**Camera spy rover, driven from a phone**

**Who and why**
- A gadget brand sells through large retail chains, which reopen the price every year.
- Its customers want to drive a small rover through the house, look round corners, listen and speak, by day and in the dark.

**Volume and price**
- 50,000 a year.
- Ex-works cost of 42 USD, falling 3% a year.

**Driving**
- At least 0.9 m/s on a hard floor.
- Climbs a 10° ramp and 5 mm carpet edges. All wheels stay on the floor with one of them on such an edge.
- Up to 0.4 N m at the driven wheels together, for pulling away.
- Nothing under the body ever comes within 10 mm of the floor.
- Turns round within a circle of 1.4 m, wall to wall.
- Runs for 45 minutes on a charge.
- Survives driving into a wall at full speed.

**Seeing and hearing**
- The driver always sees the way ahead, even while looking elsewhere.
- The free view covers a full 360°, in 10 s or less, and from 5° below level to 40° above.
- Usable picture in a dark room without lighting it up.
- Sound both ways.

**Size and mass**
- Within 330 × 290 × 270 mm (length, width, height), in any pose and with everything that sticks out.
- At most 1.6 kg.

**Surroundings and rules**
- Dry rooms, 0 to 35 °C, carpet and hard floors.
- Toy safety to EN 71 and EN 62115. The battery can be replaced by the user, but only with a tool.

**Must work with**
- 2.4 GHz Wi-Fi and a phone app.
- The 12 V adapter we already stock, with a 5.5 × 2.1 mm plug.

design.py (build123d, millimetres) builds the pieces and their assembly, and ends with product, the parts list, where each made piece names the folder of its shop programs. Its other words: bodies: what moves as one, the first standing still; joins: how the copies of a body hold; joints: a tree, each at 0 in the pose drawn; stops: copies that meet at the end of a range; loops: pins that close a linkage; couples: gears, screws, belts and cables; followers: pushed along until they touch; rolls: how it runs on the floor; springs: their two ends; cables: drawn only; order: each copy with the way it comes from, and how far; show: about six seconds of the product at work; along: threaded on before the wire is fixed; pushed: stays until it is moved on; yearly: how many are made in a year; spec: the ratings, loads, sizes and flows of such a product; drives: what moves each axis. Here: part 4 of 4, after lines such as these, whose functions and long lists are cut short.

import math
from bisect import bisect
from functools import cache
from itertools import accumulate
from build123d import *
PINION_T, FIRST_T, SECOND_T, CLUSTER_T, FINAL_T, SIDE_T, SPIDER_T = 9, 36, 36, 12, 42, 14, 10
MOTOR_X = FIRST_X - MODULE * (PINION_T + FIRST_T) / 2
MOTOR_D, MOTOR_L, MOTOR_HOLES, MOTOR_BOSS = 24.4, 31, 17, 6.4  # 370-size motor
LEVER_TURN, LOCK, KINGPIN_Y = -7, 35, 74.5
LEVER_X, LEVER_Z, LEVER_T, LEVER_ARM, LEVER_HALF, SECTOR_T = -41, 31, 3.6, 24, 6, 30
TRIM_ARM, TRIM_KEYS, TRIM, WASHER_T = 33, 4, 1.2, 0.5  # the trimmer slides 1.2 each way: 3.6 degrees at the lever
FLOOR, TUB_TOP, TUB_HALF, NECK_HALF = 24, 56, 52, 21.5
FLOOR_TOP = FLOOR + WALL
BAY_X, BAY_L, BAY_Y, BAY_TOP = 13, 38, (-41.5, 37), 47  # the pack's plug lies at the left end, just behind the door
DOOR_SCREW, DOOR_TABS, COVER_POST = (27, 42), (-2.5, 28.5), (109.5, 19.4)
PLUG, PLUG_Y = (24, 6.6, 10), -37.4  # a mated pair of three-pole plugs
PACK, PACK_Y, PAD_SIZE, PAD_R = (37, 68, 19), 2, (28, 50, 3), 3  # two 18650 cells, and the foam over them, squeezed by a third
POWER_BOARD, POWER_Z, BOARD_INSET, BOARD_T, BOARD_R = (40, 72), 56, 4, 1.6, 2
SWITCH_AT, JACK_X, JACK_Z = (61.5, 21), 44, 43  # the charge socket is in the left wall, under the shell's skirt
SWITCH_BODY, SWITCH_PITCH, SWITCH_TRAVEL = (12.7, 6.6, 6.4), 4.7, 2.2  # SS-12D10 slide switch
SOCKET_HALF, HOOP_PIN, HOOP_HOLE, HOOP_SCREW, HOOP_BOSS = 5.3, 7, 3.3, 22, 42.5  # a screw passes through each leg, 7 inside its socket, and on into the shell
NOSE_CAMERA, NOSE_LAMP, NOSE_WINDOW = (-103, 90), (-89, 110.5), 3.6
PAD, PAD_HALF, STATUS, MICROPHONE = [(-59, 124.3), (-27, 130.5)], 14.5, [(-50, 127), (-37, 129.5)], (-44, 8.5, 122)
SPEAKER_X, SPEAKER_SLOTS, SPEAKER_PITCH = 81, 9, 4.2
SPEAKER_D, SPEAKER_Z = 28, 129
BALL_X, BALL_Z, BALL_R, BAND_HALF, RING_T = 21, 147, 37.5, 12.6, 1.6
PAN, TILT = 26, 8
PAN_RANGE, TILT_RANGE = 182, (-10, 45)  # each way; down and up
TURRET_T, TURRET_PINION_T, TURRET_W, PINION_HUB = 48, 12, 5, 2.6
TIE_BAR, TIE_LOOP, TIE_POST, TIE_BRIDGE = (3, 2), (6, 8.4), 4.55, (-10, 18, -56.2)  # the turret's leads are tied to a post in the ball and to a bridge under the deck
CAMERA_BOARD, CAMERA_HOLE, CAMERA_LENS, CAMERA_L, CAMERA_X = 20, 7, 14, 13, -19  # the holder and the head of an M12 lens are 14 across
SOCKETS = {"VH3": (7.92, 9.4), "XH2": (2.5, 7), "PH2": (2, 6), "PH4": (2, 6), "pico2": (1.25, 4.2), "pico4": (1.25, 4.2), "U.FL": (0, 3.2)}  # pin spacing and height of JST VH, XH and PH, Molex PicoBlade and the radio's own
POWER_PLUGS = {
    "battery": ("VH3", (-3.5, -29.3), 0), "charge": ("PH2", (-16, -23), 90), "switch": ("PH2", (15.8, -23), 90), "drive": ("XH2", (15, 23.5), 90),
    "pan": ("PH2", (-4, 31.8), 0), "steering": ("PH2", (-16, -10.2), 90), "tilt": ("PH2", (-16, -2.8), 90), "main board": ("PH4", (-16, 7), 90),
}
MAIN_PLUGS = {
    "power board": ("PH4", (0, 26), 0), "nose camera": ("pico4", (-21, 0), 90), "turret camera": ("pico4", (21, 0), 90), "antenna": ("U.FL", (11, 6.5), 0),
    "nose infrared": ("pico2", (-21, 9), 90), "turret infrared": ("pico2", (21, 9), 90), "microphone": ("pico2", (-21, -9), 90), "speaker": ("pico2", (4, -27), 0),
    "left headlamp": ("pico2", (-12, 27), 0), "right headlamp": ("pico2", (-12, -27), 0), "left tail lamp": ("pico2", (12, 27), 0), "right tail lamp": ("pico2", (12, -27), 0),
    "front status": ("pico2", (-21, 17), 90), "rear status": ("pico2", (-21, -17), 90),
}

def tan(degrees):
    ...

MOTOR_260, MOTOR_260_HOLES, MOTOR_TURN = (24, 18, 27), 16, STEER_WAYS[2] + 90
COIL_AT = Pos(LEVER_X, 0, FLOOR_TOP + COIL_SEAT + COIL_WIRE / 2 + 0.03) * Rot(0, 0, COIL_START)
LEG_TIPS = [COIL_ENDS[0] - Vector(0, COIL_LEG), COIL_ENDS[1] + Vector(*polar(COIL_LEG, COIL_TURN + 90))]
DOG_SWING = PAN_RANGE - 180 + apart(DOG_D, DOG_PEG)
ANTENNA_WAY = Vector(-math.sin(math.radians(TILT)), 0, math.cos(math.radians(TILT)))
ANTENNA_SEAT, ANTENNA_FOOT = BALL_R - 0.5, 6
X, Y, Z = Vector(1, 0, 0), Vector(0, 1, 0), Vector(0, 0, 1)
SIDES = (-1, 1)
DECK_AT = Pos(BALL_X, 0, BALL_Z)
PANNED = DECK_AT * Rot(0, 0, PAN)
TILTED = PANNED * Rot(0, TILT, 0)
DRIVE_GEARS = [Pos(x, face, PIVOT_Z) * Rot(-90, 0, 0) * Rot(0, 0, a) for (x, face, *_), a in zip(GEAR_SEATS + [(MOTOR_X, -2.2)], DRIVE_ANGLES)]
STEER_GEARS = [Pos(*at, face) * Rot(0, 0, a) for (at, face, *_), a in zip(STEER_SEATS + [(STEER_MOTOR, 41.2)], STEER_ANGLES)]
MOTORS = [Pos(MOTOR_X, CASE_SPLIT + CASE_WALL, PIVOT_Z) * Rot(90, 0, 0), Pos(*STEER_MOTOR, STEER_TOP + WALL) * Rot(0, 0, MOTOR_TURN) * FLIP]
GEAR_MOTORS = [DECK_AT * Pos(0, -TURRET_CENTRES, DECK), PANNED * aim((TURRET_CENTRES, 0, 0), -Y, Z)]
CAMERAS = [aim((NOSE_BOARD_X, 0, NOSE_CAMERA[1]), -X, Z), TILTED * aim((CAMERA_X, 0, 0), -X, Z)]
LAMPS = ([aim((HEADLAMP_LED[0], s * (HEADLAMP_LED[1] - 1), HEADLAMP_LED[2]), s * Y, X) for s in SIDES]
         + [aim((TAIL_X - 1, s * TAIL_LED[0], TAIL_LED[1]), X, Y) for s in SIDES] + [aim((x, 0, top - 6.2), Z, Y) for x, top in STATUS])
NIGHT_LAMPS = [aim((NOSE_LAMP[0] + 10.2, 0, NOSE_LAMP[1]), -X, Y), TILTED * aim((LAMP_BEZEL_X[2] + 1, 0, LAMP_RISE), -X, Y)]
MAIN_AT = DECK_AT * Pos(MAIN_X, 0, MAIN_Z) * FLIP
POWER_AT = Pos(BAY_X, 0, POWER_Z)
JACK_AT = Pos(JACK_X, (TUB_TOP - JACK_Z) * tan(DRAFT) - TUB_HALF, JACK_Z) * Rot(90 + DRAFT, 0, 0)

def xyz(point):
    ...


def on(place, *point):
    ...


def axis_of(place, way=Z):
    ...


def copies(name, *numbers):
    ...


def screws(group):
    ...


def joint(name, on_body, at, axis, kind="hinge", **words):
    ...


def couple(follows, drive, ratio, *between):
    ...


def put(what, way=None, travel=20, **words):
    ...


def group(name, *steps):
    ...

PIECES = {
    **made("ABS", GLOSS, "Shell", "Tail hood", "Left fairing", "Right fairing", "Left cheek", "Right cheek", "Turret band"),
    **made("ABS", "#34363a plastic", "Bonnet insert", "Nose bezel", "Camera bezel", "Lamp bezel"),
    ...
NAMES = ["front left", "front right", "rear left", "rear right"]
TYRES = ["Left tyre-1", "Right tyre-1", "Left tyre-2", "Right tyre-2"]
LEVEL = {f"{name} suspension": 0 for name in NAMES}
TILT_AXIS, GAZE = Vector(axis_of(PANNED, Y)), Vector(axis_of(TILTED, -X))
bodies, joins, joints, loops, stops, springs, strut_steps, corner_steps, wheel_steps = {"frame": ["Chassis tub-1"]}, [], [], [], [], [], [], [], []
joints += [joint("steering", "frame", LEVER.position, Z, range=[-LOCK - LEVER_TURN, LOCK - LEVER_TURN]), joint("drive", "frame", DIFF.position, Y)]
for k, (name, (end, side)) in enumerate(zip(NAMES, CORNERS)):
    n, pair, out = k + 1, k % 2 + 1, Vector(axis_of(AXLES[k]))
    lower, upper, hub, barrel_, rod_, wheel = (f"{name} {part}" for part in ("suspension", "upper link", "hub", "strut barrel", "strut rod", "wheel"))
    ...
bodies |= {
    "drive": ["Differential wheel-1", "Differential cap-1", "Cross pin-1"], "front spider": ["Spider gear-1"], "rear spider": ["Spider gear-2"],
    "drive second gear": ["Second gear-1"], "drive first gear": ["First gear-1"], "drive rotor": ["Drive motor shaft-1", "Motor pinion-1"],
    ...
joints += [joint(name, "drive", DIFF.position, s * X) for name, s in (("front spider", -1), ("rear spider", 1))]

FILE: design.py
joints += [joint(f"{unit} {part}", "frame", place.position, axis) for unit, places, axis in (("drive", DRIVE_GEARS, Y), ("steering", STEER_GEARS, Z)) for part, place in zip(("first gear", "second gear", "rotor"), places)]
joints += [joint("pan", "frame", DECK_AT.position, Z, range=[-PAN_RANGE - PAN, PAN_RANGE - PAN]), joint("tilt", "pan", DECK_AT.position, TILT_AXIS, range=[angle - TILT for angle in TILT_RANGE]),
           joint("pan stop", "frame", DECK_AT.position, Z, range=[-DOG_SWING, DOG_SWING]), joint("trim", "frame", (LEVER_X - TRIM_ARM, 0, FLOOR_TOP), Y, "slide", range=[-TRIM, TRIM], holds_by=["Trimmer-1", "Chassis tub-1"]),
           joint("pan pinion", "frame", GEAR_MOTORS[0].position, Z), joint("tilt pinion", "pan", GEAR_MOTORS[1].position, TILT_AXIS),
           joint("switch", "frame", (*SWITCH_AT, FLOOR_TOP), X, "slide", range=[-SWITCH_TRAVEL, 0], holds_by=["Switch knob-1", "Switch body-1"])]
stops += [{"joint": "steering", "at": s * LOCK - LEVER_TURN, "between": ["Steering lever-1", "Chassis tub-1"]} for s in SIDES]
stops += [{"joint": "switch", "at": at, "between": ["Switch knob-1", "Switch body-1"]} for at in (-SWITCH_TRAVEL, 0)]
stops += [{"joint": "tilt", "at": angle - TILT, "between": ["Turret band-1", "Left cheek-1"]} for angle in TILT_RANGE]
stops += [{"joint": name, "at": s * at, "between": pair} for s in SIDES for name, at, pair in (("pan stop", DOG_SWING, ["Pan stop-1", "Pan deck-1"]), ("trim", TRIM, ["Trimmer-1", "Chassis tub-1"]))]
springs += [{"copy": "Centring spring-1", "from": ["steering", on(COIL_AT, *LEG_TIPS[0])], "to": ["trim", on(COIL_AT, *LEG_TIPS[1])], "window": True}]  # steering the other way, the legs change roles
couples = [
    *[c for n, unit, wheel_, count in ((1, "drive", "Differential wheel-1", FINAL_T), (2, "steering", "Steering lever-1", SECTOR_T)) for c in (
        couple(f"{unit} second gear", unit, -count / CLUSTER_T, f"Second gear-{n}", wheel_),
        couple(f"{unit} first gear", f"{unit} second gear", -SECOND_T / CLUSTER_T, f"First gear-{n}", f"Second gear-{n}"),
        couple(f"{unit} rotor", f"{unit} first gear", -FIRST_T / PINION_T, f"Motor pinion-{n}", f"First gear-{n}"))],
    couple("front spider", "rear left side gear", SIDE_T / SPIDER_T, "Spider gear-1", "Side gear-1"), couple("rear spider", "rear left side gear", SIDE_T / SPIDER_T, "Spider gear-2", "Side gear-1"),
    couple("rear right side gear", "front spider", -SPIDER_T / SIDE_T, "Side gear-2", "Spider gear-1"),
    couple("pan pinion", "pan", -TURRET_T / TURRET_PINION_T, "Turret pinion-1", "Pan wheel-1"), couple("tilt pinion", "tilt", -TURRET_T / TURRET_PINION_T, "Turret pinion-2", "Turret band-1"),
]
joins += [[a, b, "press"] for a, b in (
    ("Gear pin-1", "Drive case-1"), ("Gear pin-2", "Drive case-1"), ("Gear pin-3", "Chassis tub-1"), ("Gear pin-4", "Chassis tub-1"), ("Differential bush-1", "Drive case-1"), ("Differential bush-2", "Drive lid-1"),
    ("Motor pinion-1", "Drive motor shaft-1"), ("Motor pinion-2", "Steering motor shaft-1"), ("Turret pinion-1", "Gear motor shaft-1"), ("Turret pinion-2", "Gear motor shaft-2"))]
joins += [["Cable tie-1", "Turntable-1", "tie"], ["Cable tie-2", "Pan deck-1", "tie"], ["Battery plug-1", "Battery door-1", "rests"], ["Spindle clip-1", "Turntable-1", "snap"]]
joins += [["Differential cap-1", "Differential wheel-1", "weld"]]  # ultrasonic; the bead that melts is left out
joins += [[a, b, "glue"] for a, b in (
    ("Bonnet insert-1", "Shell-1"), ("Nose bezel-1", "Bonnet insert-1"), ("Left headlamp-1", "Shell-1"), ("Right headlamp-1", "Shell-1"), ("Left fairing-1", "Shell-1"), ("Right fairing-1", "Shell-1"), ("Speaker-1", "Shell-1"),
    ("Status lens-1", "Bonnet insert-1"), ("Status lens-2", "Bonnet insert-1"), ("Microphone-1", "Bonnet insert-1"), ("Infrared lamp-1", "Bonnet insert-1"), ("Camera window-1", "Nose bezel-1"),
    ("Lamp-1", "Left headlamp-1"), ("Lamp-2", "Right headlamp-1"), ("Lamp-3", "Tail panel-1"), ("Lamp-4", "Tail panel-1"), ("Lamp-5", "Status lens-1"), ("Lamp-6", "Status lens-2"),
    ("Rear bar-1", "Rear cover-1"), ("Grille-1", "Tail panel-1"), ("Left tail lens-1", "Tail panel-1"), ("Right tail lens-1", "Tail panel-1"), ("Battery pad-1", "Chassis tub-1"),
    ("Glide ring-1", "Left cheek-1"), ("Glide ring-2", "Right cheek-1"), ("Camera bezel-1", "Turret band-1"), ("Lamp bezel-1", "Turret band-1"), ("Camera window-2", "Camera bezel-1"), ("Infrared lamp-2", "Lamp bezel-1"), ("Antenna-1", "Turret band-1"))]

order = [
    group("differential", put("Differential wheel-1"), put("Side gear-1", Y, 15), group("spiders", put("Cross pin-1"), put("Spider gear-1", -X, 8), put("Spider gear-2", X, 8)), put("@spiders", Y, 15),
          put("Side gear-2", Y, 10), put("Differential cap-1", Y, 12)),
    group("drive lid", put("Drive lid-1"), put("Differential bush-2", -Y, 10), put(["Drive motor-1", "Drive motor shaft-1"], Y, 12), put(copies("Motor screw", 1, 2), -Y, 10), put("Motor pinion-1", -Y, 8)),
    group("drive unit", put("Drive case-1"), put(["Differential bush-1", "Gear pin-1", "Gear pin-2"], Y, 25), put("@differential", Y, 26), put("Second gear-1", Y, 22), put("First gear-1", Y, 16), put("@drive lid", Y, 16),
          put(screws("drive lid"), Y, 10), put("Drive cup-1", -Y, 20), put("Drive cup-2", Y, 20)),
    put("Chassis tub-1"), put(["Switch body-1", "Switch knob-1"], Z, 30), put("Charge socket-1", axis_of(JACK_AT), 16), put("Socket nut-1", axis_of(JACK_AT, -Z), 14), put("@drive unit", Z, 75), put(screws("drive feet"), Z, 10),
    put("Trimmer-1", Z, 36), put("Washer-1", -Z, 5), put(screws("trimmer"), -Z, 10), put("Centring spring-1", Z, 36),
    put("Steering lever-1", Z, 40), put(["Shoulder screw-13", "Gear pin-3", "Gear pin-4"], Z, 25), put("Second gear-2", Z, 25), put("First gear-2", Z, 25),
    group("steering case", put("Steering case-1"), put(["Steering motor-1", "Steering motor shaft-1"], Z, 26), put(copies("Steering motor screw", 1, 2), -Z, 10), put("Motor pinion-2", -Z, 8)),
    put("@steering case", Z, 30), put(screws("steering case"), Z, 10),
    group("front struts", put("Front tower-1"), *strut_steps), put("@front struts", Z, 60), put("Rear tower-1", Z, 20), put(screws("front tower"), -X, 10), put(screws("rear tower"), X, 10),
    *corner_steps, *[put(f"Track rod-{n}", path=[[7, 0, 0], [0, 0, 20]]) for n in (1, 2)], put(copies("Ball stud", 1, 3), Z, 12), put(copies("Ball stud", 2, 4), -Z, 12),
    group("rear cover", put("Rear cover-1"), put("Rear bar-1", X, 12)), put("@rear cover", path=[[0, 0, 4], [20, 0, 0]]), put(screws("rear cover"), Z, 10),
    put("Power board-1", Z, 45), put(screws("power board"), Z, 10),
    group("band", put("Turret band-1"), put("Camera-2", TILT_AXIS, 30), put("Camera bezel-1", GAZE, 10), put("Camera window-2", GAZE, 5),
          group("night lamp", put("Lamp bezel-1"), put("Infrared lamp-2", -GAZE, 10)), put("@night lamp", GAZE, 18), put("Antenna-1", Z, 8)),
    group("tilt drive", put("Motor plate-1"), put(["Gear motor-2", "Gear motor shaft-2"], TILT_AXIS, 12), put(copies("Gear motor screw", 3, 4), -TILT_AXIS, 6), put("Turret pinion-2", -TILT_AXIS, 9)),
    group("left cheek", put("Left cheek-1"), put("Glide ring-1", TILT_AXIS, 10)),
    group("ball", put("Right cheek-1"), put("Glide ring-2", -TILT_AXIS, 20), put("@tilt drive", -TILT_AXIS, 30), put(screws("motor plate"), -TILT_AXIS, 10), put("@band", -TILT_AXIS, 30),
          put("Turntable-1", -Z, 12), put("Cable tie-1", in_place="tied"), put(screws("right cheek"), TILT_AXIS, 20), put("@left cheek", -TILT_AXIS, 20), put(screws("left cheek"), -TILT_AXIS, 20), put("Pan wheel-1", -Z, 22)),
    group("turret", put("Pan deck-1"), put(["Gear motor-1", "Gear motor shaft-1"], -Z, 12), put(copies("Gear motor screw", 1, 2), Z, 6), put("Turret pinion-1", Z, 9), put("Pan stop-1", Z, 25), put("@ball", Z, 40), put("Spindle clip-1", -Z, 8),
          put("Cable tie-2", in_place="tied"), put("Main board-1", -Z, 10), put(screws("main board"), -Z, 10)),
    group("nose camera", put("Nose bezel-1"), put("Camera window-1", -X, 6), put("Camera-1", X, 16), put(screws("nose camera"), X, 10)),
    group("bonnet", put("Bonnet insert-1"), put("@nose camera", X, 36), put("Infrared lamp-1", -X, 16), put(copies("Status lens", 1, 2), Z, 8), put([*copies("Lamp", 5, 6), "Microphone-1"], -Z, 10)),
    group("tail", put("Tail panel-1"), put(copies("Lamp", 3, 4), -X, 8), put(["Grille-1", "Left tail lens-1", "Right tail lens-1"], X, 8), put("Tail hood-1", X, 25), put(screws("hood"), -X, 10)),
    *[group(f"{name} headlamp", put(f"{name.title()} headlamp-1"), put(f"Lamp-{n}", -s * Y, 8)) for n, name, s in ((1, "left", -1), (2, "right", 1))],
    group("body", put("Shell-1"), put("@bonnet", Z - 0.6 * X, 50), put("@left headlamp", -Y, 30), put("@right headlamp", Y, 30), put("Left fairing-1", -Y, 30), put("Right fairing-1", Y, 30), put("Speaker-1", -Z, 10),
          put("@tail", X, 20), put(screws("tail panel"), -Z, 10), put("@turret", -Z, 140), put(screws("deck"), -Z, 10)),
    put("@body", Z, 70), put(screws("shell"), -Z, 80), put("Front hoop-1", -X, 15), put(copies("Hoop screw", 1, 2), -Z, HOOP_SCREW + 2), *wheel_steps,
    put("Battery pad-1", -Z, 26), put("Battery pack-1", -Z, 26), put("Battery plug-1", -Z, 14), put("Battery door-1", path=[[0, 2.6, 0], [0, 0, -10]]), put("Door screw-1", -Z, 15),
]


def lead(d, colour, *route, aside=Vector(), row=Vector()):
    """A cable beside the points of its route, with bends of over three diameters; a name changes the body that the points after it ride on.
    It starts aside from the route, and twists before its last bend to land on the nearer of the two pins at +row and -row."""
    spots, body = [], "frame"
    for item in route:
        if isinstance(item, str):
            body = item
        else:
            spots.append((body, Vector(item)))
    ways = [(b[1] - a[1]).normalized() for a, b in zip(spots, spots[1:])]
    through = [(spots[0][0], spots[0][1] + aside, ways[0])]
    for (body, at), before, after in zip(spots[1:], ways, ways[1:]):
        about, bend = Axis((0, 0, 0), before.cross(after)), before.get_angle(after)
        if after is ways[-1]:
            aside = row.rotate(about, -bend) * math.copysign(1, aside.dot(row.rotate(about, -bend)))
        run = (3.2 * d + aside.length) * tan(bend / 2)
        through.append((body, at - before * run + aside, before))
        aside = aside.rotate(about, bend)
        through.append((body, at + after * run + aside, after))
    through.append((spots[-1][0], spots[-1][1] + aside, ways[-1]))
    return {"d": d, "finish": f"{colour} plastic", "through": [[body, xyz(at), xyz(way)] for body, at, way in through]}


def into(plug, z, pin=0):
    """In line with that socket at height z, and into it; pin is -1 for the first of two pins and 1 for the second."""
    board_at, (kind, at, turn) = (POWER_AT, POWER_PLUGS[plug]) if plug in POWER_PLUGS else (MAIN_AT, MAIN_PLUGS[plug])
    pitch, height = SOCKETS[kind]
    x, y, mouth = on(board_at * Pos(*at, BOARD_T) * Rot(0, 0, turn), pin * pitch / 2, 0, height)
    return Vector(x, y, z), Vector(x, y, mouth)


def twin(d, half, *route, plug, z=80):
    """Two cores side by side, from terminals that lie half to each side of the route; the red one goes to the socket's first pin."""
    row = into(plug, z, -1)[1] - into(plug, z)[1]
    cores = [lead(d, "black", *route, *into(plug, z), aside=half * s, row=row) for s in SIDES]
    max(cores, key=lambda core: row.dot(Vector(core["through"][-1][1])))["finish"] = "red plastic"
    return cores


def lamp_leads(place, length, *route, body="frame", **socket):
    return twin(0.7, Vector(axis_of(place, X)) * 1.25, body, on(place, 0, 0, -4), on(place, 0, 0, -4 - length), *route, **socket)


# The turret's leads leave the band along the tilt axis, bow through the right cheek, and are tied to the post. Then they hang free for 130 mm,
# down the spindle and round a loop to the bridge under the deck, so that half a turn of pan twists them by 1.4 degrees a mm
BUNDLE_Z = BALL_Z + TIE_BRIDGE[2] - 3.2
BUNDLE = [("tilt", on(TILTED, -9.5, 0, 0)), *(("pan", on(PANNED, *point)) for point in ((-9.5, 22, 1.5), (-2, 20, -22), (0, 1.2, -22))),
          *(("frame", point) for point in (on(PANNED, 0, 1.2, 77 - BALL_Z), (56, 0, 77), (56, TIE_BRIDGE[1], BUNDLE_Z), (BALL_X + TIE_BRIDGE[0] - 12, TIE_BRIDGE[1], BUNDLE_Z), (-8, 10, 76)))]


def bundled(x, z, first=0):
    """The corners of one lead in that bundle, which lies x and z beside its middle in the band."""
    points = [Vector(point) for _, point in BUNDLE]
    ways = [(b - a).normalized() for a, b in zip(points, points[1:])]
    aside = Vector(axis_of(TILTED, Vector(x, 0, z)))
    route = [(BUNDLE[0][0], points[0] + aside)]
    for (body, _), at, before, after in zip(BUNDLE[1:], points[1:], ways, ways[1:]):
        route.append((body, at + aside - before * (aside.dot(before + after) / before.dot(before + after))))
        aside = aside.rotate(Axis((0, 0, 0), before.cross(after)), before.get_angle(after))
    return [item for corner in route[first:] for item in corner]


def from_band(*points):
    return "tilt", *(on(TILTED, *point) for point in points)


# Rails: the pack gives 7.4 V, 2.5 A with every motor at its rating and 3.6 A at the peak, through a 5 A plug, a 10 A socket, a 4 A resettable fuse and a MOSFET, whose gate the slide switch works.
# Charging: a 12 V adapter feeds an LTC4002 through the socket and a diode. It takes 9 to 22 V, gives 1 A up to 8.4 V, and reads the pack's thermistor through the third core.
# The power board makes 5 V, 2 A for the main board and 3.3 V for its own controller; the main board makes 3.3 V, 0.8 A for the radio.
# Drive motor: four MOSFETs, each on its own pin of the controller, which limits it to 2.1 A, and brakes it by shorting its leads. Pan motor: first DRV8848, 0.13 A. Steering motor (0.42 A) and tilt motor (0.13 A): second DRV8848.
# These limits set the peak torques. Held at full lock, the steering motor takes its rated 1.6 W. The controller reads the currents of drive, pan and tilt: it cuts a stalled drive, and homes the turret on its stops.
# Each motor has its own pair of leads and socket.
# Cameras: USB through a switch. Infrared lamps, headlamps and tail lamps: a transistor for each pair. Power lamp: on 3.3 V. Link lamp: a transistor.
# Microphone: one transistor stage into the radio's converter. Speaker: PAM8302.
# The three leads between shell and tub lie in loops, so the shell lifts 100 mm before they are unplugged. Sleeves and the housings of the boards' plugs are left out
PACK_CORES = [(1.3, "black", -1.4, FLOOR + 2), (0.8, "white", 0, FLOOR + 5), (1.3, "red", 1.4, FLOOR + 8)]  # the board's pigtail lies folded over the plug, which pulls 30 mm out of the bay
cables = [  # a flat cable of four cores joins the boards, and each camera's is a round one
    *[lead(d, colour, (BAY_X + 6, PACK_Y - PACK[1] / 2, 42), (BAY_X + 6, PLUG_Y - 0.6, 42), (BAY_X + 17, PLUG_Y + s, 42), (BAY_X + 17, PLUG_Y + s, z), (BAY_X + PLUG[0] / 2, PLUG_Y + s, z)) for d, colour, s, z in PACK_CORES],
    *[lead(d, colour, (BAY_X - PLUG[0] / 2, PLUG_Y + s, z), (BAY_X - 17, PLUG_Y + s, z), (BAY_X - 17, BAY_Y[0] + 2, 42 - s), (DOOR_TABS[1] + s, BAY_Y[0] + 2, 42 - s), (DOOR_TABS[1] + s, BAY_Y[0] + 2, 77), *into("battery", 77, s / 1.4))
      for d, colour, s, z in PACK_CORES],
    *twin(1.1, X, on(JACK_AT, 0, 0, -13), on(JACK_AT, 0, 0, -19), (JACK_X, -32, 66), (36, -27, 70), plug="charge", z=70),
    *[lead(0.8, "red", (SWITCH_AT[0] + x, SWITCH_AT[1], FLOOR_TOP + SWITCH_BODY[2] + 3), (SWITCH_AT[0] + x, SWITCH_AT[1], z), *into("switch", z, pin)) for x, pin, z in ((0, 1, 68), (SWITCH_PITCH, -1, 69))],
    *[lead(1.3, colour, on(MOTORS[0], 0, s * 9, -MOTOR_L - 3), on(MOTORS[0], 0, s * 9, -MOTOR_L - 9 + s), (MOTOR_X, 47 - s, 77 - s), *into("drive", 77 - s, s)) for colour, s in (("red", -1), ("black", 1))],
    *[lead(1, colour, on(MOTORS[1], s * 7.5, 0, -MOTOR_260[2]), on(MOTORS[1], s * 7.5, 0, -MOTOR_260[2] - 5), *into("steering", 82.2, -s)) for colour, s in (("red", 1), ("black", -1))],
    *twin(0.8, Y, on(GEAR_MOTORS[0], -3, 0, -24), on(GEAR_MOTORS[0], -3, 0, -28), (9, -6, 67), (6, 24, 67), (-44, 30, 67), (-44, 10, 69), (-18, 12, 73), (0, 26, 73), plug="pan", z=73),
    lead(1.2, "grey", *into("main board", 69)[::-1], (4, -20, 69), (6, -40, 69), (48, -42, 69), (48, -53, 69), (-2, -52, 71), (-10, -32, 76), (-24, -28, 78.5), *into("power board", 78.5)),
    lead(1.8, "black", on(CAMERAS[0], 0, 0, -BOARD_T - 2), (-72, 0, NOSE_CAMERA[1]), (-72, 0, 77), *into("nose camera", 77)),
    *lamp_leads(NIGHT_LAMPS[0], 3.6, (-71.2, 0, 102), (-66, -9, 94), (-66, -9, 80), plug="nose infrared"),
    *twin(0.7, 0.8 * Y, MICROPHONE, (*MICROPHONE[:2], 112), (-66, 9, 104), (-66, 9, 80), plug="microphone"),
    *twin(0.8, 0.8 * Y, (SPEAKER_X, 0, SPEAKER_Z - 5.5), (SPEAKER_X, 0, 112), (72, 14, 90), (40, 30, 86), (-10, 18, 80), (-32, 18, 80), plug="speaker"),
    *[core for place, s, name in zip(LAMPS[4:], SIDES, ("front", "rear")) for core in lamp_leads(place, 8, (-66, s * 17, 103), (-66, s * 17, 80), plug=f"{name} status")],
    *[core for place, s, name in zip(LAMPS, SIDES, ("left", "right")) for core in lamp_leads(place, 6, (-66, s * 32, 90), (-62, s * 32, 80), plug=f"{name} headlamp")],
    *[core for place, s, name in zip(LAMPS[2:], SIDES, ("left", "right")) for core in lamp_leads(place, 8, (60, s * 48, 85), (-4, s * 44, 83), (-12, s * 28, 81), plug=f"{name} tail lamp", z=81)],
    *twin(0.8, 0.45 * Z, "pan", on(GEAR_MOTORS[1], 0, 0, -24), on(GEAR_MOTORS[1], 0, 0, -27.5), on(PANNED, 7, 27.5, -8), *bundled(1, 1.4, 2), (-10, 26, 76), (-40, 34, 72), (-44, 16, 72), (-16, 6, 72), plug="tilt", z=72),
    lead(1.8, "black", *from_band((CAMERA_X + BOARD_T + 2, 0, 0)), *bundled(0.9, -0.9), (-3, 6, 75), *into("turret camera", 75)),
    *lamp_leads(NIGHT_LAMPS[1], 10, *bundled(-1.2, 0.4), (-4, -4, 78), body="tilt", plug="turret infrared", z=78),
    lead(1.13, "black", *from_band(ANTENNA_WAY * (ANTENNA_SEAT - 5), ANTENNA_WAY * 20, (-8, -2, 10)), *bundled(-0.8, -1.6), (-5, 2, 73), *into("antenna", 73)),
]

product = {
    "name": "App-controlled camera rover",
    "yearly": 50000,
    "pieces": PIECES, "bodies": bodies, "joins": joins, "joints": joints, "stops": stops, "loops": loops, "couples": couples, "springs": springs, "cables": cables, "order": order,
    "followers": [{"joint": "pan stop", "between": ["Pan stop-1", "Turntable-1"], "pushed": True}],
    "drives": [
        {"joint": "drive", "by": ["Drive motor-1", "Drive motor shaft-1"], "rated": 0.2, "peak": 0.4, "speed": 1430},
        {"joint": "steering", "by": ["Steering motor-1", "Steering motor shaft-1"], "rated": 0.1, "peak": 0.1, "speed": 240},  # 4.7 mN m through 30:1 at 73%; the driver holds it to its rated current
        {"joint": "pan", "by": ["Gear motor-1", "Gear motor shaft-1"], "rated": 0.05, "peak": 0.2, "speed": 45},
        {"joint": "tilt", "by": ["Gear motor-2", "Gear motor shaft-2"], "rated": 0.03, "peak": 0.2, "speed": 25},
    ],
    "rolls": {"along": [-1, 0, 0], "wheels": [[f"{name} wheel", tyre_] for name, tyre_ in zip(NAMES, TYRES)], "driven_by": "rear left wheel"},  # both rear wheels drive, through the differential
    "show": [
        {"move": {**LEVEL, "drive": -270, "pan": -110}, "seconds": 1.4}, {"light": True, "move": {**LEVEL, "steering": 40, "tilt": 35}, "seconds": 1}, {"move": {**LEVEL, "steering": -26}, "seconds": 1},
        {"move": {**LEVEL, "front left suspension": 10, "rear right suspension": 10, "steering": 0}, "seconds": 0.5},
        {"move": {**LEVEL, "drive": -90, "pan": 100, "tilt": -12}, "seconds": 1.4}, {"move": {**LEVEL, "pan": 0, "tilt": 0, "drive": 0}, "seconds": 1},
    ],
    "spec": {"grams": 1400, "volts": 7.4, "run_hours": 0.75, "loads": [{"joint": "drive", "newton_metres": 0.4}]},
}
